**Kick-off: electric hydraulic log splitter for home use**

Our dealers are asking for a small log splitter for people who heat with wood, have no tractor, and don't want a petrol engine beside the house. One person wheels it out of the shed, plugs it in, splits for an hour and puts it away. We plan 30,000 a year.

What it has to do:

- Run from an ordinary 120 V, 15 A household outlet (NEMA 5-15) and draw no more than 15 A.
- Put at least 44 kN on the log.
- Take logs 300 to 450 mm long and up to 220 mm across. The splitting edge must enter a 300 mm log by at least 120 mm.
- Advance at 22 mm/s or faster.
- Advance only while each hand holds its own control. Letting go of either must stop the advance. The safety rules for log splitters leave no choice here.
- Survive a 5-second stall on a knot without damage and without cutting out.
- Stand in the shed in no more than 1,250 mm of length.
- Weigh no more than 60 kg dry, so that one person can wheel it over grass.
- Live outdoors in wet weather while in use, with the electrics to IP54.

Cost: US$150 ex works, including the motor. Where one piece can do the work of two, I want to see it.

About us: we make garden machinery, mostly from steel sheet and tube, and buy in what we can't make. Two limits to plan around. Our benders can't bend a tube tighter than two of its diameters. Final assembly is by hand at benches, so nothing may depend on automatic fitting.

Please come back with a full design, a check against each point above, and a plain statement of anything that falls short.

---

**Where the length goes**

I start with the shed. The obvious layout has the cylinder behind the log, pushing it at a wedge. At the brief's bare limits, the ram travels from a 450 mm opening down to 180 mm, a stroke of 270. Piston and covers bring the cylinder to about 410 mm, and the closed coils of a return spring add some 180. With 450 for the log, 130 for the wedge and its foot, and 140 for a handle, that is about 1,310 mm. It misses 1,250.

So I put the cylinder under the log, inside the beam. The rod comes out at the front and pushes a crosspiece, and two rods along the beam's sides pull a carriage toward a fixed wedge. Stored length becomes about 1,115 mm. The price is a crosspiece that runs out ahead of the handle during the stroke.

The closed beam, 80 mm wide with a 4 mm wall, is also the oil tank. About 3.5 L fit round the barrel, enough for a 3.2 L fill, and the cost aim loses a separate tank. The top is a shallow V that centres small logs. A 220 mm log rests on two side rails instead.

I set the opening at about 523 mm, so a crooked 450 mm log drops in easily, and the stroke at 370 mm.

**What the outlet allows**

Force times speed is power, so the outlet limits both. I take 20 MPa on a 55 mm bore: 20 × 2,376 mm² = 47.5 kN. At 15 MPa the bore would be 63.5 mm, and a barrel with a 3 mm wall would reach 34.8 mm above its axis, where the beam's V leaves 32.3 mm. At 20 MPa the 3 mm wall carries 20 × 55 / 6 = 183 MPa, about half of S355's yield of 355.

A gear pump with 18 teeth of module 1.25, 5.45 mm wide, moves about 0.96 cm³ a turn. At 3,400 rpm that is 55 cm³/s, or 23 mm/s at the piston, and about 22 after leakage. The oil takes 20 MPa × 55 cm³/s = 1,100 W at a stall. Gears 6.2 mm wide would advance at about 25 mm/s, but draw up to 17 A there. The motor's long shaft carries the driving gear directly, which saves a coupling. Gears and gear plate are sintered and ground to width for 0.03 mm of side play.

**Pulling from below**

The log pushes back 84 mm above the cylinder's axis, so it tips the carriage. Two acetal sliders, 113 mm apart, take the moment: 41 kN × 84 / 113 = 30 kN each. The upper one bears on two strips, each about 17 mm wide inside the beam's rounded corner and 60 mm long, at about 15 MPa. Greased, at a friction of about 0.1, the pair costs 6 kN.

The 30 mm rod is 758 mm long and would buckle at about 141 kN with pinned ends. A 22 mm rod would go at 41 kN, below the load. Each 14 mm pull rod carries 24 kN, or 207 MPa in its M14 thread, where the cold-drawn bar yields at 450.

The crosspiece is a channel 50 mm high in 6 mm strip. With the rod's push taken as a point load, its flanges see about 390 MPa at the middle hole. That is above the yield of S355, so I use C45, bent soft and hardened afterwards to a yield of about 490.

The wedge pushes the beam against the front cover, and the oil pushes the rear cover the other way. Four long studs close that loop. Each is tightened to 25 kN, 100 kN in all against 47.5. The barrel floats with 0.5 mm of end play, so the studs clamp the beam. That float has a cost: the gap at the rear spigot can open to 0.08 mm on one side at nominal sizes, plus about 0.05 as the bore swells. Plain NBR would extrude, so a PTFE back-up ring sits behind the O-ring.

**Two hands, one valve**

One hand holds a spring-back motor button, the other a spring-back lever, about 430 mm away. I could buy a spool valve and pipe it up. Instead a turning core sits in the rear cover, with the lever screwed straight onto it. At rest, two flutes in the core let the oil circulate to the tank. Pressing the lever 55° shuts them and the piston must move. When the lever is released, the spring round the rod, at about 330 N rising to 700, pushes the piston home. A ball relief valve in the same casting opens at 20 MPa, so a stall spills oil instead of breaking something.

**Making 30,000**

The volume pays for dies. The beam is roll-formed and seam-welded, which asks for one section throughout. The wedge is forged in C45 with draft, and its edge is hardened clear of the weld. Cheeks, brackets and lever come from progressive dies, so holes stay clear of bends. Each rail is bent down at the rear to become the wheel leg, which saves a separate axle frame; its 76 mm radius is exactly our two diameters. Covers, pump body and pump cover are gravity die-cast in aluminium, with stock on the sealing faces. In iron those four would add about 5 kg and use most of the weight margin. Switch box, lid, sliders and wheels are injection-moulded with even walls.

I buy the motor, switch, breaker, capacitor, cord, seals, bushes, banjo fittings and fasteners.

**Order of building**

Weld and coat the beam, then bolt on the legs. In the weld fixture each leg socket sits on two 12 mm pins, which enter only the 12.5 mm holes in its underside, so none is welded on upside down. Thread the welded carriage over the beam and close it underneath with the keeper plate and lower slider. Pass the front cover's studs through the beam. Slide in piston, rod, spring and barrel from the rear, then fit the rear cover with its valves and tighten the nuts. Add guard, lever and crosspiece. Hang the motor, pump and switch box as one unit and connect two pipes. Fit rails, handle and wheels, fill with oil and set the relief valve on a gauge. All of it after the coating is done by hand, with a draw rod to hold the return spring down until the rear cover's nuts are on.

**Against the brief**

- **15 A: to be tested at a stall.** With gears 6.2 mm wide I estimate 1,430 W at the shaft and 15 to 17 A, and the current stays within 15 A only up to about 18 MPa. So the gears and their plate are 0.88 × 6.2 = about 5.45 mm wide. That brings the shaft to about 1,260 W and the 17 A to 0.88 × 17 = 15, apart from the surge at each start. It leaves no margin, so the current at a stall must be measured.
- **44 kN on the log: missed.** About 41 kN arrive with greased sliders, and perhaps 36 with dry ones. The next stock bore, 60 mm, would reach the force, but it needs a taller beam and advances at about 18.5 mm/s. It would also raise the cheeks' throats from an estimated 275 MPa to 327, against a yield of 355. Do you accept 41 kN, or would you rather have about 45 kN at 20 mm/s, with 22 MPa, narrower gears, all loaded parts checked again and the force measured at the log?
- **Logs: met.** The opening is 523 mm, and a 300 mm log is entered by about 140 mm. A 220 mm log lies on the rails, where the wedge reaches up to about its middle.
- **22 mm/s: to be tested.** I calculate 0.88 × 25 = 22 with the 5.45 mm gears. That leaves no margin, and a little more leakage than I assume would miss it. The gears' side play would then have to shrink, because wider gears would draw more than 15 A.
- **Two hands: met.** Releasing the button stops the pump; releasing the lever lets the oil back to the tank. Either ends the advance.
- **5-second stall: to be tested.** The thermal breaker should ride through it. An hour's splitting needs a test too, for the temperature of oil and motor.
- **Length: met,** 1,115 mm stored, before the crosspiece's guard.
- **Guarding the crosspiece: missed.** At full stroke the crosspiece stands about 300 mm ahead of the handle. There it can crush a bystander, so a guard must enclose its run, fold into the 135 mm left for the shed and keep the motor off while folded. Its hinges, its switch and the wiring have to be worked out.
- **Mass: met,** 51.8 kg dry, which leaves 8.2 kg for the crosspiece's guard.
- **IP54: to be tested** on the assembled switch box and on the switch that the crosspiece's guard needs. The motor is bought to IP54.
- **US$150: not costed.** The beam as tank, the rails as wheel legs, the valve in the cover and the missing coupling all serve it, but parts, dies and labour have to be priced before release.

Some weak spots stay open. The pump draws unfiltered oil, so the suction passage must get a strainer. No axle ties the two wheels together, so I still have to work out how far the rails spread under load, and add a tie if it is too much. The crosspiece's 9 mm bends need checking for cracks on the first parts. The gear teeth work hard at a stall and need an endurance test.

The crosspiece's guard and the strainer are still missing from the model below and hold up its release. The gears' final width waits for your answer on the force.

design.py (build123d, millimetres) builds the pieces and their assembly, and ends with product, the parts list, where each made piece names the folder of its shop programs. Its other words: bodies: what moves as one, the first standing still; joins: how the copies of a body hold; joints: a tree, each at 0 in the pose drawn; stops: copies that meet at the end of a range; couples: gears, screws, belts and cables; springs: their two ends; cables: drawn only; order: each copy with the way it comes from, and how far; show: about six seconds of the product at work; comes_out: pulls right out; in_place: wound, tied or threaded where it sits; carries: the load of its use; yearly: how many are made in a year; spec: the ratings, loads, sizes and flows of such a product; turn: leaves its place by turning. Part 1 of 3:

FILE: design.py
"""Electric hydraulic log splitter, 5 tons. x runs from the rear cover's face toward the wedge."""
from functools import cache
from math import acos, cos, degrees, radians, sin, sqrt, tan
from typing import NamedTuple

from build123d import *


X, Y, Z = Vector(1, 0, 0), Vector(0, 1, 0), Vector(0, 0, 1)
SIDES = (-1, 1)  # near, far


class Bore(NamedTuple):
    """A drilled hole that ends in a "point", "flat" or goes "through". With a pitch it is tapped, thread deep."""
    at: tuple
    along: Vector
    d: float
    depth: float
    end: str = "point"
    pitch: float = 0
    thread: float = 0
    ream: bool = False


def polar(r, angle):
    return Vector(r * cos(radians(angle)), r * sin(radians(angle)))


def slope(angle):
    return tan(radians(angle))


def frame(origin, z_dir, x_dir=None):
    return Plane(origin, x_dir or (Y if abs(z_dir.X) > 0.5 else X), z_dir).location


# Beam. Heights on beam, covers and carriage count from the cylinder's axis.
AXIS_Z = 322
BEAM_L, BEAM_W, BEAM_TOP, BEAM_LOW, BEAM_T, BEAM_R = 755, 80, 36, -77, 4, 8
VEE, VEE_R = 12, 14
SIDE = BEAM_W / 2
GASKET_T, GASKET_GAP = 0.5, 0.44  # free and squeezed
PILOT_T, PILOT_INSET = 3, BEAM_T + 0.4  # each cover enters the beam
FRONT_X = BEAM_L + 2 * GASKET_GAP
BRACKET_T, WELD_NUT = 4, 6.5

# Wedge
WEDGE_X, WEDGE_H, WEDGE_LEAN, WEDGE_R, WEDGE_TILT = 643, 115, 2, 26, 6  # it lies in its dies at the tilt
WEDGE_PLAN = [(0, 0.2), (22, 6), (74, 34), (77, 28.5), (40, 0)]
TOE_W, TOE_H = 12, 30  # the edge runs out into a blunt toe, which takes the pull on its weld
RIB_X, RIB_Z, RIB_PITCH = 58, 22, 32
SHOE_X, SHOE_L, SHOE_FLANK = 667, 136, 40
SHOE_T, SHOE_R, SHOE_LAND, SHOE_RAMP = 10, 12, 0.8, 15  # the log rides up its ramp

# Rails, handle, legs
TUBE_D, TUBE_T, TUBE_PLAY, BEND_R = 38, 1.5, 0.5, 76  # the bolts draw nested tubes together by their play
RAIL_Y, RAIL_Z, RAIL_KNEE, RAIL_END, RAIL_RAKE, RAIL_BOLT_DROP = 72.5, 369, 91, 750, 26, 95
HANDLE_D, HANDLE_START, HANDLE_X = TUBE_D - 2 * (TUBE_T + TUBE_PLAY), 660, 826
SADDLE_X, SADDLE_L, SADDLE_BEND, SADDLE_LIP, SADDLE_ANGLE, SADDLE_R, BOLT_PITCH = 702, 80, 17, 13, 50, 5, 47
SOCKET_X, SOCKET_Z, SOCKET_T, SOCKET_L = 667, 269, 2, 80
SOCKET_D = TUBE_D + 2 * (SOCKET_T + TUBE_PLAY)
SOCKET_Y = SIDE + SOCKET_D / 2
LEG_KNEE, LEG_RAKE, LEG_SPLAY, LEG_L = 766, 18, 5, 272
FOOT_D, FOOT_DEPTH = 45, 52
BRACE_Z, BRACE_D, BRACE_T, BRACE_ROD = 165, 14, 1.5, 202
RAIL_WAY = Vector(-sin(radians(RAIL_RAKE)), 0, -cos(radians(RAIL_RAKE)))
LEG_WAY = Vector(sin(radians(LEG_RAKE)), 0, -cos(radians(LEG_RAKE)))
BRACE_ON_LEG = LEG_WAY * ((BRACE_Z - SOCKET_Z) / cos(radians(LEG_SPLAY)) / LEG_WAY.Z)
BRACE_Y = SOCKET_Y + (SOCKET_Z - BRACE_Z) * slope(LEG_SPLAY)

# Brace and spacers pass through one wall of a tube, and the bolt beds the other wall down on their end
SPACER_D, SPACER_T = 12, 1.5
BRACE_HALF = BRACE_Y + sqrt((TUBE_D - 2 * TUBE_T) ** 2 - BRACE_D ** 2) / 2 - 0.05
LONG_SPACER, SHORT_SPACER = ((outer + sqrt((inner - 2 * TUBE_T) ** 2 - SPACER_D ** 2)) / 2 + TUBE_PLAY for outer, inner in ((SOCKET_D, TUBE_D), (TUBE_D, HANDLE_D)))

# Wheels
WHEEL_D, WHEEL_W, RIM_R = 184, 40, 69
NAVE_L, NAVE_PLAY, WHEEL_RIBS = 50, 1, 8
AXLE_D, AXLE_L, AXLE_HEX, AXLE_HEAD, CLIP_AT, WASHER_T = 12, 105, 18, 7, 98, 2.5
AXLE_ON_RAIL = RAIL_WAY * ((WHEEL_D / 2 - RAIL_Z) / RAIL_WAY.Z)
BOLT_ON_RAIL = RAIL_WAY * (-RAIL_BOLT_DROP / RAIL_WAY.Z)

# Cylinder
BORE, BARREL_D, ROD_D, STROKE = 55, 61, 30, 370
BARREL_L = FRONT_X - 2 * PILOT_T - 0.5  # it floats, so that the studs clamp the beam
BLOCK_T, SPIGOT_L = 40, 15
BACKUP_X, BACKUP_T, O_RING_ROOM = 7, 1.4, 4  # the back-up ring lies on the tank side of the barrel's O-ring, past the barrel's lead-in
COVER_T, COVER_FLOOR, COVER_BOSS, COVER_SPIGOT = 18, 8, 25, 18
VENT, DRAIN, DIPSTICK_L = (13, 31), (0, -63), 200
ROD_SEAL_D, ROD_SEAL_W, ROD_SEAL_X, ROD_LIP_D = 38, 5.2, 17.5, 35  # the groove of a DH 30 x 38 x 5 seal, which snaps in behind a shoulder
VENT_BOSS, VENT_SEAT, BLEED_L, BLEED_PITCH, BLEED_OPEN = 21, 1.2, 12, 0.8, 4 * 360
STUDS = [(y, z) for z in (28, -45) for y in (-28, 28)]
STUD_D, STUD_L, STUD_THREAD, STUD_IN = 9, 822, 22, 16  # 3.4 are left in each cap nut, and tightening to 25 kN takes 2
PISTON_L, PISTON_SEAT, PISTON_RECESS, ROD_THREAD = 40, 34, 39, 21
SEAL_GROOVE, GUIDE_GROOVE = (22, 10, 4.2), (24.95, 25, 9.7)  # floor radius, middle, width: ISO 7425-1, and ISO 10766 cut 0.05 deeper
BAND_W, BAND_T, BAND_GAP = 9.5, 2.45, 3  # the guide band has 0.2 of play in the bore, and grows into its gap when warm
STOP_D, STOP_T, STOP_SEAT = 40, 4, PISTON_RECESS + 0.09
PISTON_R, ROD_R = BORE / 2 - 0.25, ROD_D / 2 - 0.06  # the rod before it is chromed
SPRING_D, SPRING_WIRE, SPRING_COILS, SPRING_FREE = 52, 4.8, 50, 1010
ROD_X = SPIGOT_L + PISTON_SEAT
SPRING_X = (SPIGOT_L + PISTON_L, FRONT_X - COVER_SPIGOT)
STOP_L = SPRING_X[1] - STROKE - ROD_X

# Carriage
CHEEK_Y, CHEEK_T = 43, 8
PUSH_X, PUSH_Z, PUSH_T, PUSH_H, PUSH_LEAN, CONE_D, CONE_H = 95, 84, 14, 90, 4, 68, 7
THROAT_Z, THROAT_R, BEVEL_H, BEVEL_DEPTH = 50, 22, 18, 8  # each cheek sweeps forward under the push plate's bevelled back, which is welded above the bevel only
SOLE_X, SOLE_Z, SOLE_L, SOLE_T = 36, 46, 60, 10
HOOD = [(22, SOLE_Z + SOLE_T), (22, 106), (48, 106), (97.5, 125)]  # its inside; the back stands on the sole and is flat
HOOD_T, HOOD_R = 3, 14
KEEPER_X, KEEPER_Z, KEEPER_L, KEEPER_T, KEEPER_SCREWS = 149, -89, 80, 16, (118, 143, 168)
# The sliders are staggered, so they can't jam on the beam's height: only the paint lies between it and their faces
SLIDE_PLAY, SLIDE_GAP, SLIDER_H, SLIDER_WEB, SLIDER_RELIEF, SLIDER_LIP = 0.5, 0.1, 11, 2.5, 28, 4
PULL_D, PULL_X, PULL_L, PULL_THREAD = 14, 108, 732, 55
PULL_Y = CHEEK_Y + PULL_D / 2
CROSS_X, CROSS_L, CROSS_H, CROSS_FLANGE, CROSS_T, CROSS_R, CROSS_CORNER = 807, 136, 50, 36, 6, 9, 8
ROD_L = CROSS_X - ROD_X

# Valves, lever and guard
VALVE_X, VALVE_Z, PORT_Z, RELIEF_Z, AIR_PLUG = -22, -8, -61, -31, (-11, 29)
FEED_Y, RETURN_X, RETURN_Y = -4, -16, 12  # the pressure gallery, and the return gallery beside the relief spring
OUTLET_Z, SUCTION_Y = -36, 21  # return and suction each have their own opening to the tank
SLEEVE_D, CORE_D, CORE_L, PORT_D = 25, 14, 127, 4
# Sleeve and core are both stepped, so that no O-ring rubs over a cross hole
SLEEVE_STEPS = [(SLEEVE_D - k, end) for k, end in enumerate((-21, -39, -55, -BEAM_W))]
TAIL_D, TAIL_AT, SLEEVE_NOSE, SLEEVE_END = 12, -60, 16, -86
SLEEVE_PLAY, CORE_FIT, TAIL_FIT, SLEEVE_NECK, OIL_GROOVE, LEAD_IN = 0.04, CORE_D - 0.03, TAIL_D - 0.08, 18, 8, 1
COLLAR_D, COLLAR_T, HUB_D, HUB_NECK, HUB_END, HUB_FLATS, HUB_STEP = 35, 8, 30, 8.2, 28, 23, 16
VALVE_PORTS = (-SIDE - FEED_Y, -SIDE - RETURN_Y)
SLEEVE_SEALS, SLEEVE_LOCK, DIMPLE = [(20, -27), (19, -44), (18, -61)], -16, 2.5  # each O-ring's bore and place
CORE_SEALS, CORE_DRAINS, CORE_PIN, CORE_CLIP, CLIP_T = [(11.2, -6), (9, -72)], (-20, VALVE_PORTS[1]), SLEEVE_END - 2.3, -124, 1.2
COIL_R, COIL_WIRE, COIL_PITCH, COIL_ANGLE, COIL_PRELOAD = 8.5, 3, 3.2, 2865, 35
COIL_LEG, COIL_HOOK, COIL_TIP, COIL_AT, ANCHOR_D, ANCHOR_IN = 24, 6, 9, -121, 8, 16
SEAT_DEPTH, SEAT_D, SEAT_LAND, BALL_D = 34, 3, 3.4, 6  # the seat is cut to the ball's shape and coined with it before the valve is set
BALL_Y = SIDE - SEAT_DEPTH + sqrt(BALL_D ** 2 - SEAT_LAND ** 2) / 2
RELIEF_D, RELIEF_WIRE, RELIEF_COILS, RELIEF_L, RELIEF_FREE = 8, 1.6, 7, 19, 23.4
LEVER_W, LEVER_T, LEVER_RISE, LEVER_KINK, LEVER_ROOT, LEVER_ARM, LEVER_SWING = 15, 4, 40, 20, 35, 125, 55
KNOB_L, KNOB_D, KNOB_CREST, KNOB_SOCKET = 70, 25, 28, 38
GUARD_T, GUARD_R, GUARD_W, GUARD_LOW, GUARD_KNEE, GUARD_TOP, GUARD_LEAN = 2.5, 8, 142, -33, 66, 60, 38
GUARD_X, GUARD_Y = -BLOCK_T, -27
GUARD_SCREWS, NUT_WINDOW = [(-21, 9), (21, 9), (-21, -25)], 21  # it has screws of its own, and clears the upper stud nuts
SLOTS, SLOT_W, SLOT_PITCH, SLOT_DOWN, SLOT_UP = 5, 8, 23, 21, 41
COPPER_T = 1.5
VALVE = frame((VALVE_X, -SIDE, VALVE_Z), -Y, -X) * Rot(Z=-LEVER_RISE)
ANCHOR = (VALVE * Pos(COIL_R + (COIL_WIRE + ANCHOR_D) / 2, -16, -BEAM_W)).position

# Pump
MOTOR_Z, FLANGE_X, FLANGE_R, DRUM_L, BODY_L, NOSE_T = 138, 80, 74.5, 44, 60, 24
MODULE, TEETH, GEAR_W, GEAR_PLAY, SHAFT_D, KEY_D, KEY_L = 1.25, 18, 5.45, 0.03, 10, 3, 5  # gears and plate are ground to width for this side play
MESH = MODULE * TEETH / 2
JOURNAL_D, IDLER_L = SHAFT_D - 0.02, 26  # f7, for ISO 3547 bushes
PUMP_R, PUMP_COVER_T, PUMP_PORT_Y, PUMP_RING = 44, 20, 14, 54
PUMP_BOLTS = [polar(35, 30 + 60 * k) for k in range(6)]
PUMP_DOWELS, DOWEL_FIT = [polar(35, a) for a in (60, 240)], 8.02
MOTOR_BOLTS, MOTOR_SPIGOT = [polar(65, 45 + 90 * k) for k in range(4)], 110  # IEC face flange FT130
LUG_Z, LUG_TOP, LUG_X = 94, 104, (-33, -11)
PUMP_X, PUMP_Z = FLANGE_X - BODY_L, MOTOR_Z + MESH
EYE_W, EYE_SEAT, PIPE_D, PIPE_T, PIPE_R, PIPE_BEND = 14, 14, 10, 1.5, 25, 45  # DIN 7642 eyes, M14 x 1.5
EYE_OFF = COPPER_T + EYE_W / 2
PORT_BOSS = PUMP_X - GEAR_W - VALVE_X - EYE_OFF
PIPE_REACH = SIDE + EYE_OFF - PUMP_PORT_Y
PIPE_DROP = AXIS_Z + PORT_Z - PUMP_Z - PIPE_REACH / slope(PIPE_BEND)
PIPE_WAY = Vector(sin(radians(PIPE_BEND)), 0, -cos(radians(PIPE_BEND)))

# Motor and switch box
MOTOR_L, COWL_X, COWL_L, COWL_R, PAD_Y = 185, 167, 60, 79, 76
BOX_X, BOX_Z, BOX_L, BOX_W, BOX_H, BOX_T, BOX_R, LID_H, DRAFT = 164, 157, 158, 128, 42, 2.5, 7, 12, 1
SEAL_T, SEAL_GAP, SEAL_STOP = 3, 2, 7  # foam, free and squeezed down to the collars round the screws
LID_SCREWS = [(x, y) for x in (-72, 0, 72) for y in (-57.5, 57.5)]
PAD, PAD_SIZE, WINDOW = (-5, MOTOR_Z - BOX_Z), (80, 62), (54, 36)  # on the box's floor
PAD_SCREWS = [(PAD[0] + x, PAD[1] + y) for x in (-34, 34) for y in (-25, 25)]
ENTRY_Y, ENTRY_Z, BUTTON_TRAVEL = 25, 21, 4
CAP_D, CAP_L, CAP_AT = 40, 76, (12, 31, 25)
BREAKER_Y, BREAKER_L, BREAKER_TABS = -19, 32, (-9, 9)  # in the rear wall
POSTS = [(PAD[0] + x, PAD[1] + y) for x in (-16, 0) for y in (8, -8)]  # Z1, Z2, U1, U2
EARTH = (PAD[0] + 18, PAD[1] - 8)
PLUG_AT = (338, 94, 13)

# Lock washers lie under the heads of the screws that clamp thin metal: their thickness for M5, M6 and M10
LOCK_5, LOCK_6, LOCK_10 = 0.6, 0.7, 1

BOLT_PAIR = (-BOLT_PITCH / 2, BOLT_PITCH / 2)
RAIL_PATH = [X * (RAIL_END - RAIL_KNEE), Vector(), AXLE_ON_RAIL + RAIL_WAY * 25]
LEG_PATH = [X * (SOCKET_X - SOCKET_L / 2 - LEG_KNEE), Vector(), LEG_WAY * LEG_L]
PIPE_PATH = [Z * (PIPE_DROP - EYE_SEAT), Vector(), PIPE_WAY * (PIPE_REACH / PIPE_WAY.X - EYE_SEAT)]


def across(middle, along, d, width):
    """A hole right through something round."""
    return Bore(tuple(Vector(middle) - along * (width / 2)), along, d, width, "through")


def stepped(middle, along, width, bolt=8, spacer=SPACER_D):
    """A bolt hole through a tube, opened up for the spacer in the first wall."""
    hole = across(middle, along, bolt + 0.5, width)
    return [hole, hole._replace(d=spacer + 0.5, depth=width / 4)]


def leg_holes(side):
    return [*(b for x in BOLT_PAIR for b in stepped((SOCKET_X - LEG_KNEE + x, 0, 0), Z, TUBE_D)),
            *stepped(BRACE_ON_LEG, Y.rotate(Axis.X, -side * LEG_SPLAY) * side, TUBE_D + 2, 10, BRACE_D),
            across(LEG_WAY * (LEG_L - FOOT_DEPTH - 12), Y, 8, TUBE_D)]


def rail_holes(side):
    return [*(b for x in BOLT_PAIR for b in stepped((SADDLE_X - RAIL_KNEE + x, 0, 0), -Z, TUBE_D)),
            *stepped(BOLT_ON_RAIL, Y * side, TUBE_D), across(AXLE_ON_RAIL, Y, 12.2, TUBE_D)]


HANDLE_HOLES = [b for s in SIDES for x in BOLT_PAIR for b in stepped((SADDLE_X - HANDLE_X + x, s * RAIL_Y, 0), -Z, HANDLE_D)]
SOCKET_HOLES = [b for x in BOLT_PAIR for b in stepped((x, 0, 0), Z, SOCKET_D)]
AXLE_HOLES = [across((0, 0, -CLIP_AT), X, 2.8, AXLE_D)]
BARREL_HOLES = [across((0, 0, BARREL_L - COVER_SPIGOT - 12), Y, 10, BARREL_D)]
CROSS_HOLES = [Bore((0, y, 0), X, d, CROSS_T, "through") for y, d in ((-PULL_Y, 14.5), (0, 10.5), (PULL_Y, 14.5))]
KEEPER_HOLES = [Bore((x - KEEPER_X, s * CHEEK_Y, 0), Y * -s, 8, 18, pitch=1.25, thread=15) for s in SIDES for x in KEEPER_SCREWS]
SLEEVE_HOLES = [*(across((0, 0, z), X, PORT_D, SLEEVE_D) for z in VALVE_PORTS),
                Bore(tuple(polar(SLEEVE_D / 2, LEVER_RISE) + Z * SLEEVE_LOCK), -polar(1, LEVER_RISE), 5.2, DIMPLE, "flat")]
CORE_HOLES = [across((0, 0, CORE_PIN), -X, 4, TAIL_D)]
HUB_SCREW = Bore((0, 0, HUB_END - LEVER_T), -Z, 6, 14, pitch=1, thread=11)
GALLERIES = [(VALVE_X, FEED_Y), (RETURN_X, RETURN_Y)]
BLOCK_HOLES = {
    "stud holes": [Bore((PILOT_T, y, z), -X, 10.5, PILOT_T + BLOCK_T, "through") for y, z in STUDS],
    "cylinder feed": [Bore((0, FEED_Y, VALVE_Z), -X, 8, -VALVE_X)],
    "suction passage": [Bore((PILOT_T, SUCTION_Y, PORT_Z), -X, 7, PILOT_T - VALVE_X)],
    "return outlet": [Bore((PILOT_T, RETURN_Y, OUTLET_Z), -X, 6, PILOT_T - RETURN_X)],
    "guard screws": [Bore((-BLOCK_T, y, z), X, 6, 13.5, pitch=1, thread=11.5) for y, z in GUARD_SCREWS],
    "galleries": [Bore((*p, BEAM_LOW), Z, 8, VALVE_Z - BEAM_LOW, pitch=1, thread=11) for p in GALLERIES],
    "pipe ports": [Bore((VALVE_X, s * SIDE, PORT_Z), Y * -s, 14, 22, pitch=1.5, thread=17.5) for s in SIDES],
    "pressure passage": [Bore((VALVE_X, -SIDE, PORT_Z), Y, 6, SIDE + FEED_Y)],
    "air plug": [Bore((AIR_PLUG[0], -SIDE, AIR_PLUG[1]), Y, 10, 16, pitch=1, thread=14)],
    "relief chamber": [Bore((VALVE_X, SIDE, RELIEF_Z), -Y, 10, SEAT_DEPTH, "flat", 1.5, 14)],
    "relief seat": [Bore((VALVE_X, SIDE - SEAT_DEPTH, RELIEF_Z), -Y, SEAT_D, 7)],
    "spring anchor": [Bore(tuple(ANCHOR), -Y, ANCHOR_D, ANCHOR_IN)],
    "sleeve lock": [Bore((-BLOCK_T, -SIDE - SLEEVE_LOCK, VALVE_Z), X, 5, 13, pitch=0.8, thread=11)],
    "valve bore": [Bore((VALVE_X, -SIDE, VALVE_Z), Y, SLEEVE_STEPS[-1][0], BEAM_W, "through", ream=True)]}
ROD_GUIDE = Bore((COVER_BOSS, 0, 0), -X, ROD_D, COVER_BOSS + COVER_SPIGOT, "through")
FRONT_HOLES = {
    "stud threads": [Bore((-PILOT_T, y, z), X, 10, 24, pitch=1.5, thread=21.5) for y, z in STUDS],
    "drain": [Bore((COVER_T, *DRAIN), -X, 14, COVER_T + PILOT_T, "through", 1.5, COVER_T + PILOT_T)],
    "vent seal seat": [Bore((VENT_BOSS, *VENT), -X, 8.6, VENT_SEAT, "flat")],
    "vent": [Bore((VENT_BOSS, *VENT), -X, 5, VENT_BOSS + PILOT_T, "through", BLEED_PITCH, BLEED_L + 3)]}
BUSH_SEAT = Bore((NOSE_T - BODY_L - 9, 0, 0), -X, 12, NOSE_T - 9, "through")
BODY_HOLES = {
    "pump bolts": [Bore((-BODY_L, p.X, MESH + p.Y), X, 8, 19, pitch=1.25, thread=16) for p in PUMP_BOLTS],
    "dowels": [Bore((-BODY_L, p.X, MESH + p.Y), X, 8, 9, ream=True) for p in PUMP_DOWELS],
    "idler bush seat": [Bore((-BODY_L, 0, 2 * MESH), X, 12, 11, ream=True)],
    "seal drain": [Bore((-BODY_L, 7.5, 7.5), X, 2.5, 16)],
    "motor bolts": [Bore((-DRUM_L, p.X, p.Y), X, 9, DRUM_L, "through") for p in MOTOR_BOLTS],
    "hanger screws": [Bore((x, s * SIDE, LUG_Z), Y * -s, 8, 18, pitch=1.25, thread=15) for s in SIDES for x in LUG_X]}
PUMP_COVER_HOLES = {
    "pump bolts": [Bore((0, p.X, p.Y), -X, 8.5, PUMP_COVER_T, "through") for p in PUMP_BOLTS],
    "dowels": [Bore((0, p.X, p.Y), -X, DOWEL_FIT, 9, ream=True) for p in PUMP_DOWELS],
    "bush seats": [Bore((0, 0, s * MESH), -X, 12, 11, ream=True) for s in SIDES],
    "oil passages": [Bore((0, s * PUMP_PORT_Y, 0), -X, 7, 12) for s in SIDES],
    "pipe ports": [Bore((-PORT_BOSS, s * PUMP_PORT_Y, 0), X, 14, 20, pitch=1.5, thread=17.5) for s in SIDES]}


# ---------------------------------------------------------------- shared features
def turned(*profile):
    """A solid about Z from its (radius, z) corners."""
    with BuildPart() as piece:
        with BuildSketch(Plane.XZ):
            add(outline(*profile))
        revolve(axis=Axis.Z)
    return piece.part


def outline(*corners):
    """A polygon; a corner given as (x, y, radius) is rounded."""
    with BuildSketch() as sketch:
        Polygon(*(tuple(c)[:2] for c in corners), align=None)
        for x, y, r in (c for c in map(tuple, corners) if len(c) == 3 and c[2]):
            fillet(sketch.vertices().sort_by_distance((x, y))[0], r)
    face = sketch.face()
    return face if face.normal_at().Z > 0 else -face


def ring(outer, inner, length):
    return turned((inner / 2, 0), (outer / 2, 0), (outer / 2, length), (inner / 2, length))


def groove(r, floor, middle, width):
    """The corners of a groove in a turned profile, with z rising."""
    return (r, middle - width / 2), (floor, middle - width / 2), (floor, middle + width / 2), (r, middle + width / 2)

def lead_in(d):
    """The cone that eases an O-ring into a bore."""
    return turned((0, 0), (d / 2 + LEAD_IN, 0), (d / 2, -LEAD_IN / slope(30)), (0, -LEAD_IN / slope(30)))


def folded(line, t, r):
    """The section of bent sheet: one face runs along the line, the metal lies to its left, r is the inside radius."""
    line = [Vector(p) for p in line]
    ways = [(b - a).normalized() for a, b in zip(line, line[1:])]
    face, back = [], []
    for p, a, b in zip(line, ways[:1] + ways, ways + ways[-1:]):
        q, turn = p + Z.cross(a + b) * (t / (1 + a.dot(b))), a.cross(b).Z
        face.append((p.X, p.Y, turn and r + t * (turn > 0)))
        back.append((q.X, q.Y, turn and r + t * (turn < 0)))
    return outline(*face, *back[::-1])

def drill(*groups):
    for b in (b for group in groups for b in group):
        r = round(b.d - b.pitch, 1) / 2 if b.pitch else b.d / 2
        mouth = [(b.d / 2, 0), (b.d / 2, b.thread), (r, b.thread)] if b.pitch else [(r, 0)]
        floor = [(r, b.depth)] if b.depth > b.thread else []
        add(frame(b.at, b.along) * turned((0, 0), *mouth, *floor, (0, b.depth + r * slope(20) * (b.end == "point"))), mode=Mode.SUBTRACT)


def bent_tube(path, radius, d, wall, holes=()):
    with BuildPart() as tube:
        with BuildLine() as centre:
            FilletPolyline(*path, radius=radius)
        with BuildSketch(Plane(path[0], z_dir=path[1] - path[0])):
            Circle(d / 2)
            Circle(d / 2 - wall, mode=Mode.SUBTRACT)
        sweep(path=centre.wire())
        drill(holes)
    return tube.part


def beam_corners(inset=0):
    y, low, top = SIDE - inset, BEAM_LOW + inset, BEAM_TOP - inset / cos(radians(VEE))
    high, r = top + y * slope(VEE), max(BEAM_R - inset, 2)
    return [(-y, low, r), (y, low, r), (y, high, r), (0, top, VEE_R + inset), (-y, high, r)]


# ---------------------------------------------------------------- frame
SHOE_LINE = [polar(SHOE_FLANK, 180 - VEE), (0, 0), polar(SHOE_FLANK, VEE)]
RAMP_FOOT, RAMP_WAY = Vector(-SHOE_L / 2, 0, SHOE_LAND), X.rotate(Axis.Y, -SHOE_RAMP)
SADDLE_LINE = [(SIDE - RAIL_Y, 0), (SADDLE_BEND, 0), X * SADDLE_BEND + polar(SADDLE_LIP, SADDLE_ANGLE)]
HANGER_BOLT = (RAIL_KNEE + BOLT_ON_RAIL.X - FLANGE_X, RAIL_Z - RAIL_BOLT_DROP - MOTOR_Z - LUG_Z)
HANGER_HOLES = [HANGER_BOLT, *((x, 0) for x in LUG_X)]
HANGER = [(-49, -12, 4), (2, -12, 4), (2, 16, 10), (-28, 56, 10), (-49, 56, 10)]


def make_beam():
    with BuildPart() as beam:
        with BuildSketch(Plane.YZ):
            add(outline(*beam_corners()))
            add(outline(*beam_corners(BEAM_T)), mode=Mode.SUBTRACT)
        extrude(amount=BEAM_L)
    return beam.part


def vee_bed(r):
    """All that lies under a V like the beam's."""
    with BuildPart() as bed:
        with BuildSketch(Plane.YZ):
            add(outline(polar(150, 180 - VEE), (0, 0, r), polar(150, VEE), (150, -100), (-150, -100)))
        extrude(amount=250, both=True)
    return bed.part


def make_wedge(stock=0):
    """stock: what the forging carries on each side of the edge, for grinding."""
    half = [(x, y + stock * (k < 2)) for k, (x, y) in enumerate(WEDGE_PLAN[:-1])]
    tip, crotch = WEDGE_PLAN[-2][0], WEDGE_PLAN[-1][0]
    lean = Rot(Y=-WEDGE_LEAN)
    with BuildPart() as wedge:
        with BuildSketch(Plane(lean).offset(-10)):
            add(outline(*half, (crotch, 0, 4), *((x, -y) for x, y in half[::-1])))
        extrude(amount=WEDGE_H + 20)
        with BuildSketch(Plane.XZ):
            with Locations(*(polar(RIB_X, WEDGE_LEAN) + polar(RIB_Z + k * RIB_PITCH, 90 + WEDGE_LEAN) for k in range(3))):
                add(outline((0, -2.5, 2), (0, 2.5, 2), (-24, 5.5), (-24, -5.5)), rotation=-WEDGE_TILT)
        extrude(amount=20, both=True)
        with BuildSketch(Plane(lean).offset(-10)):
            add(outline(*half, *((x, -y) for x, y in half[::-1])))
        extrude(amount=WEDGE_H + 20, mode=Mode.INTERSECT)
        fillet([e for e in wedge.edges() if e.center().X > crotch and 10 < e.center().Z < WEDGE_H - 10 and e.bounding_box().size.Z < 8], 2)
        for z, y in ((-2, TOE_W / 2), (TOE_H, 0.1)):
            with BuildSketch(Plane(lean).offset(z)):
                add(outline((0, -y), (32, -y - 4), (32, y + 4), (0, y)))
        loft()
        with BuildSketch(Plane.XZ):
            add(outline((-5, -20), (tip + 1, -20), (tip + 1, WEDGE_H, WEDGE_R), (-5, WEDGE_H)), rotation=WEDGE_LEAN)
        extrude(amount=SIDE, both=True, mode=Mode.INTERSECT)
        add(vee_bed(SHOE_R), mode=Mode.SUBTRACT)
    return wedge.part


def make_wedge_shoe(stock=0):
    """stock: what the forging carries on the ramp, for grinding."""
    with BuildPart() as shoe:
        with BuildSketch(Plane.YZ):
            add(folded(SHOE_LINE, SHOE_T, SHOE_R))
        extrude(amount=SHOE_L / 2, both=True)
        with BuildSketch(Plane(RAMP_FOOT + Z * stock, Y, X)):
            add(outline(*SHOE_LINE, (SHOE_FLANK, 3 * SHOE_T), (-SHOE_FLANK, 3 * SHOE_T)))
        extrude(amount=SHOE_L / 2, dir=X.rotate(Axis.Y, -SHOE_RAMP), mode=Mode.SUBTRACT)
        split(bisect_by=Plane(X * SHOE_L / 2, z_dir=-X.rotate(Axis.Y, -7)))
    return shoe.part


def make_saddle():
    with BuildPart() as saddle:
        with BuildSketch(Plane.YZ):
            add(folded(SADDLE_LINE, BRACKET_T, SADDLE_R))
        extrude(amount=SADDLE_L / 2, both=True)
        with Locations(*((x, 0) for x in BOLT_PAIR)):
            Hole(4.5)
    return saddle.part


def make_socket():
    with BuildPart() as socket:
        add(frame((-SOCKET_L / 2, 0, 0), X) * ring(SOCKET_D, SOCKET_D - 2 * SOCKET_T, SOCKET_L))
        drill(SOCKET_HOLES)
    return socket.part


def make_hanger():
    with BuildPart() as hanger:
        with BuildSketch():
            add(outline(*HANGER))
        extrude(amount=BRACKET_T)
        with Locations(*HANGER_HOLES):
            Hole(4.5)
    return hanger.part


def make_rail(side):
    return bent_tube(RAIL_PATH, BEND_R, TUBE_D, TUBE_T, rail_holes(side))


def make_leg(side):
    return bent_tube(LEG_PATH, BEND_R, TUBE_D, TUBE_T, leg_holes(side))


def make_handle():
    start = HANDLE_START - HANDLE_X
    with BuildPart() as handle:
        with BuildLine() as centre:
            Line((start, -RAIL_Y), (0, -RAIL_Y))
            CenterArc((0, 0), RAIL_Y, -90, 180)
            Line((0, RAIL_Y), (start, RAIL_Y))
        with BuildSketch(Plane((start, -RAIL_Y, 0), z_dir=X)):
            Circle(HANDLE_D / 2)
            Circle(HANDLE_D / 2 - TUBE_T, mode=Mode.SUBTRACT)
        sweep(path=centre.wire())
        drill(HANDLE_HOLES)
    return handle.part


def make_brace():
    with BuildPart() as brace:
        add(frame((0, -BRACE_ROD / 2, 0), Y) * ring(BRACE_D, BRACE_D - 2 * BRACE_T, BRACE_ROD))
        for s in SIDES:
            split(bisect_by=Plane((0, s * BRACE_HALF, 0), z_dir=(0, -s, -slope(LEG_SPLAY))))
    return brace.part


def make_spacer(length):
    return ring(SPACER_D, SPACER_D - 2 * SPACER_T, length)


def make_foot():
    """A sleeve that grips the leg's end with its ribs, and a sole that lies flat on the floor."""
    upright, r = -LEG_WAY.Z * cos(radians(LEG_SPLAY)), TUBE_D / 2 - 0.5
    with BuildPart() as foot:
        add(turned((0, 0), (r, 0), (r, FOOT_DEPTH), (FOOT_D / 2, FOOT_DEPTH), (FOOT_D / 2, -30), (0, -30)))
        with BuildSketch(), PolarLocations(r + 1, 12):
            Circle(1.5)
        extrude(amount=FOOT_DEPTH - 6)
        split(bisect_by=Plane((0, 0, LEG_L - SOCKET_Z / upright), z_dir=(sqrt(1 - upright ** 2), 0, upright)))
        fillet(foot.faces().sort_by(Axis.Z)[0].edges(), 3)
    return foot.part


RIM = [(RIM_R - 0.5, -17), (RIM_R, -1.5), (RIM_R + 4, -1.5), (RIM_R + 4, 1.5), (RIM_R, 1.5), (RIM_R - 0.5, 17)]  # its ridge keys the tyre


def make_wheel():
    end = WHEEL_W / 2
    outside = [(RIM_R - 3, 17), (RIM_R - 3.3, 9, 1), (54, 9), (48, 5), (22.5, 5), (22, 12, 1.5), (9.7, 12, 1), (9.4, end)]
    inside = [(9, end - NAVE_L), (9.7, 9), (19, 9), (19.5, 2), (49, 2), (55, 6), (RIM_R - 3.6, 6), (RIM_R - 3, -17)]
    with BuildPart() as wheel:
        with BuildSketch(Plane.YZ.offset(8)):
            add(outline((-0.7, -14), (0.7, -14), (1.1, 10), (-1.1, 10)))
        rib = extrude(amount=RIM_R - 10, mode=Mode.PRIVATE)
        with PolarLocations(0, WHEEL_RIBS):
            add(rib)
        add(turned((21, 4), (50, 4), (54, 7), (RIM_R, 7), (RIM_R, end), (21, end)), mode=Mode.SUBTRACT)
        add(turned(*RIM, *outside, (6.3, end), (6.1, 0), (6.4, end - NAVE_L), *inside))
    return wheel.part


def make_tyre():
    r, end = WHEEL_D / 2, WHEEL_W / 2
    tread = [corner for z in (-9, -3, 3, 9) for corner in ((r, z - 1.3), (r - 1.5, z - 0.8), (r - 1.5, z + 0.8), (r, z + 1.3))]
    wall = [(RIM_R + 2, end), (r - 8, end), (r - 7, end - 1), (r, end - 1, 6)]
    return turned(*RIM[::-1], *((x, -z, *rest) for x, z, *rest in wall), *tread, *wall[::-1])


def make_axle():
    with BuildPart() as axle:
        with BuildSketch():
            RegularPolygon(AXLE_HEX / 2, 6, major_radius=False)
        extrude(amount=AXLE_HEAD)
        add(turned((0, -AXLE_L), (AXLE_D / 2 - 1, -AXLE_L), (AXLE_D / 2 - 0.05, 2 - AXLE_L), (AXLE_D / 2 - 0.05, 0), (0, 0)))
        drill(AXLE_HOLES)
    return axle.part


# ---------------------------------------------------------------- cylinder
SPIGOT_R, SPIGOT_GROOVE = BORE / 2 - 0.04, (25.1, BACKUP_X + (BACKUP_T + O_RING_ROOM) / 2, BACKUP_T + O_RING_ROOM)


def pilot(way, stock):
    """It places a cover and its gasket on the beam's end."""
    with BuildPart() as step:
        with BuildSketch(Plane.YZ.offset(way * stock)):
            add(outline(*beam_corners(PILOT_INSET - 1.3 * stock)))
        extrude(amount=way * PILOT_T, taper=5 * stock)
    return step.part


def make_rear_cover(stock=0):
    """With stock it is the casting, which carries so much more on each machined face."""
    r = SPIGOT_R
    spigot = [(r + 1.5 * stock, 0), (r + stock, SPIGOT_L + stock)] if stock else [(r, 0), *groove(r, *SPIGOT_GROOVE), (r, SPIGOT_L)]
    with BuildPart() as block:
        with BuildSketch(Plane.YZ.offset(stock)):
            add(outline(*((y + 2 * y / SIDE, z - 2 * (z < 0), corner + 2) for y, z, corner in beam_corners())))
        extrude(amount=-BLOCK_T - 2 * stock, taper=1.5)
        add(pilot(1, stock))
        add(frame((0, 0, 0), X) * turned((0, 0), *spigot, (0, SPIGOT_L + stock)))
        add(frame((0, 0, 0), X) * turned((0, 0), (17, 0, 3), (18, SPIGOT_L + 2), (0, SPIGOT_L + 2)), mode=Mode.SUBTRACT)
        for x, z, size, depth in ((PILOT_T + 2, PORT_Z, (58, 16), -12), (-BLOCK_T - 2, -55, (34, 30), 8), (-BLOCK_T - 2, 20, (32, 18), 26)):  # cored pockets
            with BuildSketch(Plane.YZ.offset(x)), Locations((0, z)):
                RectangleRounded(*size, 5)
            extrude(amount=depth, taper=3, mode=Mode.SUBTRACT)
            fillet(block.faces().sort_by_distance((x + depth, 0, z))[0].edges(), 2)
        if not stock:
            Box(3 * BLOCK_T, BEAM_W, -2 * BEAM_LOW, mode=Mode.INTERSECT)
            drill(*BLOCK_HOLES.values())
            with Locations(frame((VALVE_X, BALL_Y, RELIEF_Z), Y)):
                Sphere(BALL_D / 2, mode=Mode.SUBTRACT)
            for d, end in SLEEVE_STEPS[:-1]:
                add(VALVE * (ring(d, 0, end - 1) + Pos(Z=end - 1) * lead_in(d - 2 * LEAD_IN)), mode=Mode.SUBTRACT)
    return block.part


# The pockets between the front cover's ribs, on its far half
COVER_POCKETS = [[(26, -22), (35, -33), (35, 18), (26, 15)], [(2, -27), (9, -27), (17, -41), (12, -52), (2, -49)], [(20, -56), (35, -57), (35, -72), (13, -72), (13, -60)]]
LOCATOR_R = BORE / 2 - 0.1


def rod_core():
    """The die's pin that casts the rod guide hollow."""
    return frame(ROD_GUIDE.at, -X) * turned((0, 0), (13.5, 0), (11.5, ROD_GUIDE.depth + 1), (0, ROD_GUIDE.depth + 1))


def make_front_cover(stock=0):
    """With stock it is the casting, which carries so much more on each machined face."""
    outside = Plane.YZ.offset(COVER_T)
    with BuildPart() as cover:
        with BuildSketch(Plane.YZ):
            add(outline(*beam_corners()))
        extrude(amount=COVER_T, taper=2)
        if stock:
            extrude(cover.faces().sort_by(Axis.X)[0], stock)
        add(pilot(-1, stock))
        with BuildSketch(outside):
            add([outline(*((s * y, z, 2.5) for y, z in pocket)) for s in SIDES for pocket in COVER_POCKETS])
            add(outline((-14, 24, 2.5), (5, 25, 2.5), (5, 32, 2.5), (-18, 35, 2.5)))
        extrude(amount=COVER_FLOOR - COVER_T, taper=3, mode=Mode.SUBTRACT)
        fillet(cover.edges().filter_by_position(Axis.X, COVER_FLOOR - 0.1, COVER_FLOOR + 0.1), 1.5)
        with BuildSketch(outside):
            Circle(24)
            with Locations(*STUDS):
                Circle(9.5)
            for stud in STUDS:
                SlotArc(Edge.make_line((0, 0), stud), 11)
        extrude(amount=COVER_BOSS - COVER_T, taper=3)
        add(frame((0, *VENT), X) * turned((0, COVER_T), (6, COVER_T), (5.8, VENT_BOSS + stock), (0, VENT_BOSS + stock)))
        add(frame((0, 0, 0), -X) * turned((0, 0), (LOCATOR_R + 1.7 * stock, 0), (LOCATOR_R + stock, COVER_SPIGOT + stock), (0, COVER_SPIGOT + stock)))
        if stock:
            add(rod_core(), mode=Mode.SUBTRACT)
        else:
            with Locations(frame((ROD_SEAL_X, 0, 0), X)):
                add([ring(ROD_SEAL_D, 0, ROD_SEAL_W), ring(ROD_LIP_D, 0, COVER_BOSS)], mode=Mode.SUBTRACT)
            drill([ROD_GUIDE], *FRONT_HOLES.values())
    return cover.part


def make_cover_gasket():
    with BuildPart() as gasket:
        with BuildSketch():
            add(outline(*beam_corners()))
            add(outline(*beam_corners(PILOT_INSET - 0.1)), mode=Mode.SUBTRACT)
        extrude(amount=GASKET_T)
    return gasket.part


def make_barrel():
    r, outer = BORE / 2, BARREL_D / 2
    with BuildPart() as barrel:
        add(turned((r, 2.5), (r + 1, 0), (outer, 0), (outer, BARREL_L), (r + 1, BARREL_L), (r, BARREL_L - 2.5)))
        drill(BARREL_HOLES)
    return barrel.part


def make_tie_stud():
    return turned((0, 0), (5, 0), *groove(5, STUD_D / 2, STUD_L / 2, STUD_L - 2 * STUD_THREAD), (5, STUD_L), (0, STUD_L))


PISTON_THREAD = Bore((0, 0, PISTON_SEAT), -Z, 16, 26.5, pitch=1.5, thread=23.5)
ROD_SCREW = Bore((0, 0, ROD_L), -Z, 10, 23, pitch=1.5, thread=19)


def make_piston():
    r = PISTON_R
    with BuildPart() as piston:
        add(turned((0, 0), (r - 1, 0), (r, 1), *groove(r, *SEAL_GROOVE), *groove(r, *GUIDE_GROOVE), (r, PISTON_L - 1), (r - 1, PISTON_L),
                   (PISTON_RECESS / 2, PISTON_L), (PISTON_RECESS / 2, PISTON_SEAT), (0, PISTON_SEAT)))
        drill([PISTON_THREAD])
    return piston.part


def make_piston_rod():
    r = ROD_R
    with BuildPart() as rod:
        add(turned((0, -ROD_THREAD), (6.8, -ROD_THREAD), (8, 1.2 - ROD_THREAD), (8, -3), (6.8, -3), (6.8, 0), (r, 0), (r, ROD_L - 3), (r - 1, ROD_L), (0, ROD_L)))
        drill([ROD_SCREW])
    return rod.part


def make_stop_tube():
    inner, seat = STOP_D / 2 - STOP_T, STOP_SEAT / 2
    return turned((inner, 0), (seat - 0.5, 0), (seat, 1), (seat, 8), (STOP_D / 2, 9), (STOP_D / 2, STOP_L), (inner, STOP_L))


def make_return_spring():
    return ring(SPRING_D, SPRING_D - 2 * SPRING_WIRE, SPRING_X[1] - SPRING_X[0])


# ---------------------------------------------------------------- carriage
def behind_push_plate(z):
    return PUSH_X + (z - PUSH_Z) * slope(PUSH_LEAN), z


ROD_SLOT = [(x, s * (PULL_D / 2 + 0.1), 2) for x, s in ((150, -1), (PULL_X - 2, -1), (PULL_X - 2, 1), (150, 1))]  # the pull rod is welded into it
CHEEK = [(HOOD[0][0], 39, 10), (103, -80, 10), (103, -103, 4), (189, -103, 4), (189, -75, 10), (150, -25, 10), *ROD_SLOT, (150, 22, 15),
         (*behind_push_plate(THROAT_Z), THROAT_R), (*behind_push_plate(HOOD[3][1]), 3), (*HOOD[2], HOOD_R + HOOD_T), (*HOOD[1], HOOD_R)]
CHEEK_HOLES = [(x, KEEPER_Z) for x in KEEPER_SCREWS]
PUSH_BEVELS = [Plane((0, -PUSH_H / 2, BEVEL_DEPTH), z_dir=Y.rotate(Axis.Z, s * VEE) * BEVEL_DEPTH + Z * BEVEL_H) for s in SIDES]
CROSS_LINE = [(CROSS_FLANGE, CROSS_H / 2), (0, CROSS_H / 2), (0, -CROSS_H / 2), (CROSS_FLANGE, -CROSS_H / 2)]


def make_cheek():
    with BuildPart() as cheek:
        with BuildSketch():
            add(outline(*CHEEK))
        extrude(amount=CHEEK_T)
        with Locations(*CHEEK_HOLES):
            Hole(4.25)
    return cheek.part


def make_hood():
    with BuildPart() as hood:
        with BuildSketch(Plane.XZ):
            add(folded(HOOD, HOOD_T, HOOD_R))
        extrude(amount=CHEEK_Y + CHEEK_T, both=True)
    return hood.part


def make_push_plate():
    half, low = CHEEK_Y + CHEEK_T, -PUSH_H / 2
    with BuildPart() as plate:
        with BuildSketch():
            add(outline((0, low, 12), (half, low + half * slope(VEE), 6), (half, -low, 6), (-half, -low, 6), (-half, low + half * slope(VEE), 6)))
        extrude(amount=PUSH_T, taper=7)
        fillet(plate.faces().sort_by(Axis.Z)[-1].edges(), 3)
        add(turned((0, PUSH_T), (CONE_D / 2, PUSH_T), (CONE_D / 2 - 1, PUSH_T + 1.5), (0, PUSH_T + CONE_H)))
        for bevel in PUSH_BEVELS:
            split(bisect_by=bevel)
    return plate.part

def make_sole():
    with BuildPart() as sole:
        with BuildSketch():
            Rectangle(SOLE_L, 2 * CHEEK_Y)
        extrude(amount=SOLE_T)
    return sole.part

def make_keeper():
    with BuildPart() as keeper:
        Box(KEEPER_L, 2 * CHEEK_Y, KEEPER_T)
        drill(KEEPER_HOLES)
    return keeper.part


def slider(length, back, way):
    """It cups two corners of the beam, where the side walls carry it. Its lips hook over the ends of the plate at its back."""
    seat, width = Plane(Z * back, X, way), 2 * CHEEK_Y - 0.6
    with BuildPart() as pad:
        with BuildSketch(seat):
            Rectangle(length + 2 * SLIDER_LIP + 1, width)
        extrude(amount=SLIDER_H, taper=DRAFT)
        with BuildSketch(Plane.YZ):
            add(Pos(Y=way.Z * (SLIDE_PLAY - SLIDE_GAP)) * outline(*beam_corners(-SLIDE_PLAY)))
            RectangleRounded(SLIDER_RELIEF, 2 * (abs(back) - SLIDER_WEB), 0.8)
        extrude(amount=length, both=True, mode=Mode.SUBTRACT)
        with BuildSketch(seat), GridLocations(0, width - 6, 1, 2):
            SlotOverall(length + 5, 2.4)
        extrude(amount=3, taper=DRAFT, mode=Mode.SUBTRACT)
        with BuildSketch(seat), GridLocations(length + SLIDER_LIP + 1, 0, 2, 1):
            Rectangle(SLIDER_LIP, width - 12)
        extrude(amount=-3, taper=DRAFT)
    return pad.part


def make_upper_slider():
    """Its back is cored where it reaches down into the V."""
    with BuildPart() as pad:
        add(slider(SOLE_L, SOLE_Z, -Z))
        with BuildSketch(Plane(Z * SOLE_Z, X, -Z)), GridLocations(0, SLIDER_RELIEF + 13, 1, 2), GridLocations(0, 5, 1, 2):
            SlotOverall(SOLE_L + 0.5, 2)
        extrude(amount=2.8, taper=DRAFT, mode=Mode.SUBTRACT)
    return pad.part


def make_lower_slider():
    return slider(KEEPER_L, KEEPER_Z + KEEPER_T / 2, Z)


def make_pull_rod():
    return ring(PULL_D, 0, PULL_L)


def make_crosspiece():
    with BuildPart() as channel:
        with BuildSketch(Plane.XZ):
            add(folded(CROSS_LINE, CROSS_T, CROSS_R))
        extrude(amount=CROSS_L / 2, both=True)
        fillet(channel.edges().filter_by(Axis.Z).group_by(Axis.X)[-1], CROSS_CORNER)
        drill(CROSS_HOLES)
    return channel.part


# ---------------------------------------------------------------- valves
FLUTE_FLOOR = 4.5
SLEEVE_BORES = [(CORE_D, COLLAR_T, TAIL_AT), (TAIL_D, TAIL_AT, SLEEVE_END)]  # diameter, mouth, end
SLEEVE_GROOVES = [*((SLEEVE_NECK / 2, z, OIL_GROOVE) for z in VALVE_PORTS), *((bore / 2 + 0.4, z, 2.6) for bore, z in SLEEVE_SEALS)]
CORE_GROOVES = [(5, CORE_CLIP + CLIP_T / 2, CLIP_T + 0.05), *((FLUTE_FLOOR, z, OIL_GROOVE) for z in CORE_DRAINS), *((bore / 2, z, 2.4) for bore, z in CORE_SEALS)]


def cut_grooves(grooves):
    add([Pos(Z=middle - width / 2) * ring(COLLAR_D, 2 * floor, width) for floor, middle, width in grooves], mode=Mode.SUBTRACT)


def make_valve_sleeve():
    """Its nose holds the core's cross pin off the cover, so that the spring's hook reaches well past the pin."""
    with BuildPart() as sleeve:
        add(turned((0, 0), (COLLAR_D / 2, 0), (COLLAR_D / 2, COLLAR_T - 1), (COLLAR_D / 2 - 1, COLLAR_T), (0, COLLAR_T)))
        add([ring(SLEEVE_NOSE, 0, SLEEVE_END), *(ring(d - SLEEVE_PLAY, 0, end) for d, end in SLEEVE_STEPS)])
        cut_grooves(SLEEVE_GROOVES)
        for d, mouth, end in SLEEVE_BORES:
            add(Pos(Z=mouth) * (ring(d, 0, end - mouth) + lead_in(d)), mode=Mode.SUBTRACT)
        drill(SLEEVE_HOLES)
    return sleeve.part


def make_valve_core():
    """Two opposite flutes join the pressure ports to the return until the core is turned. Their two drain grooves keep the pressure off the O-rings."""
    r, tail, step = CORE_FIT / 2, TAIL_FIT / 2, CORE_DRAINS[1]
    with BuildPart() as core:
        add(turned((0, -CORE_L), (tail - 0.5, -CORE_L), (tail, 0.5 - CORE_L), (tail, step), (r, step),
                   (r, HUB_NECK), (HUB_D / 2, HUB_NECK), (HUB_D / 2, HUB_END - 1), (HUB_D / 2 - 1, HUB_END), (0, HUB_END)))
        cut_grooves(CORE_GROOVES)
        with BuildSketch(Plane.XY.offset(HUB_STEP)):
            Circle(HUB_D)
            Rectangle(2 * HUB_D, HUB_FLATS, mode=Mode.SUBTRACT)
        extrude(amount=HUB_END, mode=Mode.SUBTRACT)
        for s in SIDES:
            with BuildSketch(Plane.YZ.offset(s * FLUTE_FLOOR)), Locations((0, sum(CORE_DRAINS) / 2)):
                SlotCenterToCenter(CORE_DRAINS[0] - CORE_DRAINS[1], PORT_D, rotation=90)
            extrude(amount=s * CORE_D, mode=Mode.SUBTRACT)
        with Locations((0, 0, HUB_END)):
            Box(HUB_D, LEVER_W + 0.2, 2 * LEVER_T, mode=Mode.SUBTRACT)
        drill(CORE_HOLES, [HUB_SCREW])
    return core.part


def make_lever_spring():
    """A torsion spring: the straight leg lies on the anchor pin, the hook on the core's cross pin. It is shut in between the clip and the sleeve."""
    with BuildPart() as spring:
        with BuildLine():
            coil = Helix(COIL_PITCH, COIL_PITCH * COIL_ANGLE / 360, COIL_R)
            leg = Line(coil @ 0 - Y * COIL_LEG, coil @ 0)
            onward = polar(1, COIL_ANGLE + 90)
            hook = TangentArc(coil @ 1, coil @ 1 + (onward + Z) * COIL_HOOK, tangent=onward)
            tip = Line(hook @ 1, hook @ 1 + Z * COIL_TIP)
        with BuildSketch(Plane(leg @ 0, z_dir=leg % 0)):
            Circle(COIL_WIRE / 2)
        sweep(path=Wire([e for line in (leg, coil, hook, tip) for e in line.edges()]))
    return spring.part


def make_relief_spring():
    return ring(RELIEF_D, RELIEF_D - 2 * RELIEF_WIRE, RELIEF_L)


def on_arm(x, y, r=0):
    p = X * LEVER_ROOT + Vector(x, y).rotate(Axis.Z, LEVER_KINK)
    return p.X, p.Y, r


def lever_edge(s):
    half = s * LEVER_W / 2
    barb = [on_arm(LEVER_ARM - back, half + s * out, 2) for back, out in ((24, 0), (21.5, 1), (12, 0))]  # it holds the knob
    return [(-HUB_D / 2, half, 3), (LEVER_ROOT - half * slope(LEVER_KINK / 2), half, LEVER_W / 2), *barb, on_arm(LEVER_ARM, half, 3)]


LEVER = lever_edge(-1) + lever_edge(1)[::-1]
LEVER_HOLES = [(0, 0), on_arm(48, 0)]


def make_lever():
    with BuildPart() as lever:
        with BuildSketch():
            add(outline(*LEVER))
        extrude(amount=LEVER_T)
        with Locations(*LEVER_HOLES):
            Hole(3.3)
    return lever.part


def make_knob():
    r = KNOB_D / 2
    with BuildPart() as knob:
        add(turned((0, 0), (9.5, 0), (r, KNOB_CREST), (r - 0.5, KNOB_L - 12), (r - 1.5, KNOB_L, 7), (0, KNOB_L)))
        with BuildSketch():
            Rectangle(LEVER_W - 0.8, LEVER_T - 0.6)
        extrude(amount=KNOB_SOCKET, mode=Mode.SUBTRACT)
    return knob.part


def lever_slot():
    """Middle (y, z) and length of the guard's slot, whose round ends stop the lever's edges."""
    reach, r = VALVE_X - GUARD_X + GUARD_T, SLOT_W / 2
    crown = r - sqrt(r ** 2 - (LEVER_T / 2) ** 2)
    top, low = (VALVE_Z + reach * slope(a) + s * (LEVER_W / 2 / cos(radians(a)) + crown) for a, s in ((LEVER_RISE, 1), (LEVER_RISE - LEVER_SWING, -1)))
    return (LEVER_T / 2 - SIDE - HUB_END, (top + low) / 2), top - low


GUARD_LINE = [(0, 0), (0, GUARD_KNEE), Y * GUARD_KNEE + polar(GUARD_TOP, 90 + GUARD_LEAN)]
GUARD_FOOT = [(GUARD_Y - s * GUARD_W / 2, GUARD_LOW, 15) for s in SIDES]
GUARD_HOLES = [(6.6, GUARD_SCREWS), (NUT_WINDOW, STUDS[:2])]
GUARD_CORNER = 20


def make_guard():
    knee = Vector(0, GUARD_Y, GUARD_KNEE)
    middle, length = lever_slot()
    with BuildPart() as guard:
        with BuildSketch(Plane.XZ.offset(-GUARD_Y)):
            add(folded(GUARD_LINE, GUARD_T, GUARD_R))
        extrude(amount=GUARD_W / 2, both=True)
        fillet(guard.edges().filter_by(lambda e: abs(e.length - GUARD_T) < 0.01).group_by(Axis.Z)[-1], GUARD_CORNER)
        with BuildSketch(Plane.YZ):
            add(outline((GUARD_Y + GUARD_W / 2, 0), *GUARD_FOOT, (GUARD_Y - GUARD_W / 2, 0)))
        extrude(amount=-GUARD_T)
        for way, reach in ((-Z, SLOT_DOWN), (Z.rotate(Axis.Y, -GUARD_LEAN), SLOT_UP)):
            with BuildSketch(Plane(knee, way, way.cross(Y))), GridLocations(0, SLOT_PITCH, 1, SLOTS):
                SlotOverall(2 * reach, SLOT_W)
            extrude(amount=GUARD_R / 2, both=True, mode=Mode.SUBTRACT)
        with BuildSketch(Plane.YZ):
            with Locations(middle):
                SlotOverall(length, SLOT_W, rotation=90)
            for d, places in GUARD_HOLES:
                with Locations(*places):
                    Circle(d / 2)
        extrude(amount=-GUARD_T, mode=Mode.SUBTRACT)
    return guard.part


# ---------------------------------------------------------------- pump
def face_groove(x, z, along):
    """For a 52 x 2 O-ring round the gear pocket."""
    add(frame((x, 0, z), along) * ring(PUMP_RING + 2.8, PUMP_RING - 2.8, 1.5), mode=Mode.SUBTRACT)


def make_pump_body(stock=0):
    """With stock it is the casting, which carries so much more on each machined face."""
    face = Plane.YZ.offset(stock)
    with BuildPart() as body:
        with BuildSketch(face):
            Circle(FLANGE_R)
        extrude(amount=-DRUM_L - stock, taper=2)
        with BuildSketch(face):
            add(outline((-SIDE - 3, 55), (SIDE + 3, 55), (SIDE + 3, LUG_TOP + 1, 3), (-SIDE - 3, LUG_TOP + 1, 3)))
        extrude(amount=-DRUM_L - stock, taper=2)
        with BuildSketch(face):
            RectangleRounded(MOTOR_SPIGOT - 3, MOTOR_SPIGOT - 3, 20, rotation=45)
            with Locations((0, 88)):
                RectangleRounded(34, 20, 5)
        extrude(amount=NOSE_T - BODY_L - stock, taper=2, mode=Mode.SUBTRACT)
        fillet(body.edges().group_by(Axis.X)[1], 3)
        with BuildSketch(Plane.YZ.offset(-DRUM_L)), Locations((0, MESH)):
            Circle(PUMP_R + 0.5)
        extrude(amount=DRUM_L - BODY_L - stock, taper=2)
        if not stock:
            with Locations(*((0, s * (SIDE + 5), LUG_Z) for s in SIDES)):
                Box(3 * DRUM_L, 10, 28, mode=Mode.SUBTRACT)
            add(frame((0, 0, 0), -X) * ring(MOTOR_SPIGOT, 0, 4), mode=Mode.SUBTRACT)
            add(frame((NOSE_T - BODY_L, 0, 0), -X) * turned((0, 0), (13, 0), (13, 7), (11.5, 7), (11.5, 9), (0, 9)), mode=Mode.SUBTRACT)  # 10 x 26 x 7 seal
            face_groove(-BODY_L, MESH, X)
            drill([BUSH_SEAT], *BODY_HOLES.values())
    return body.part


POCKET_D, POCKET_PORT = MODULE * (TEETH + 2), 7
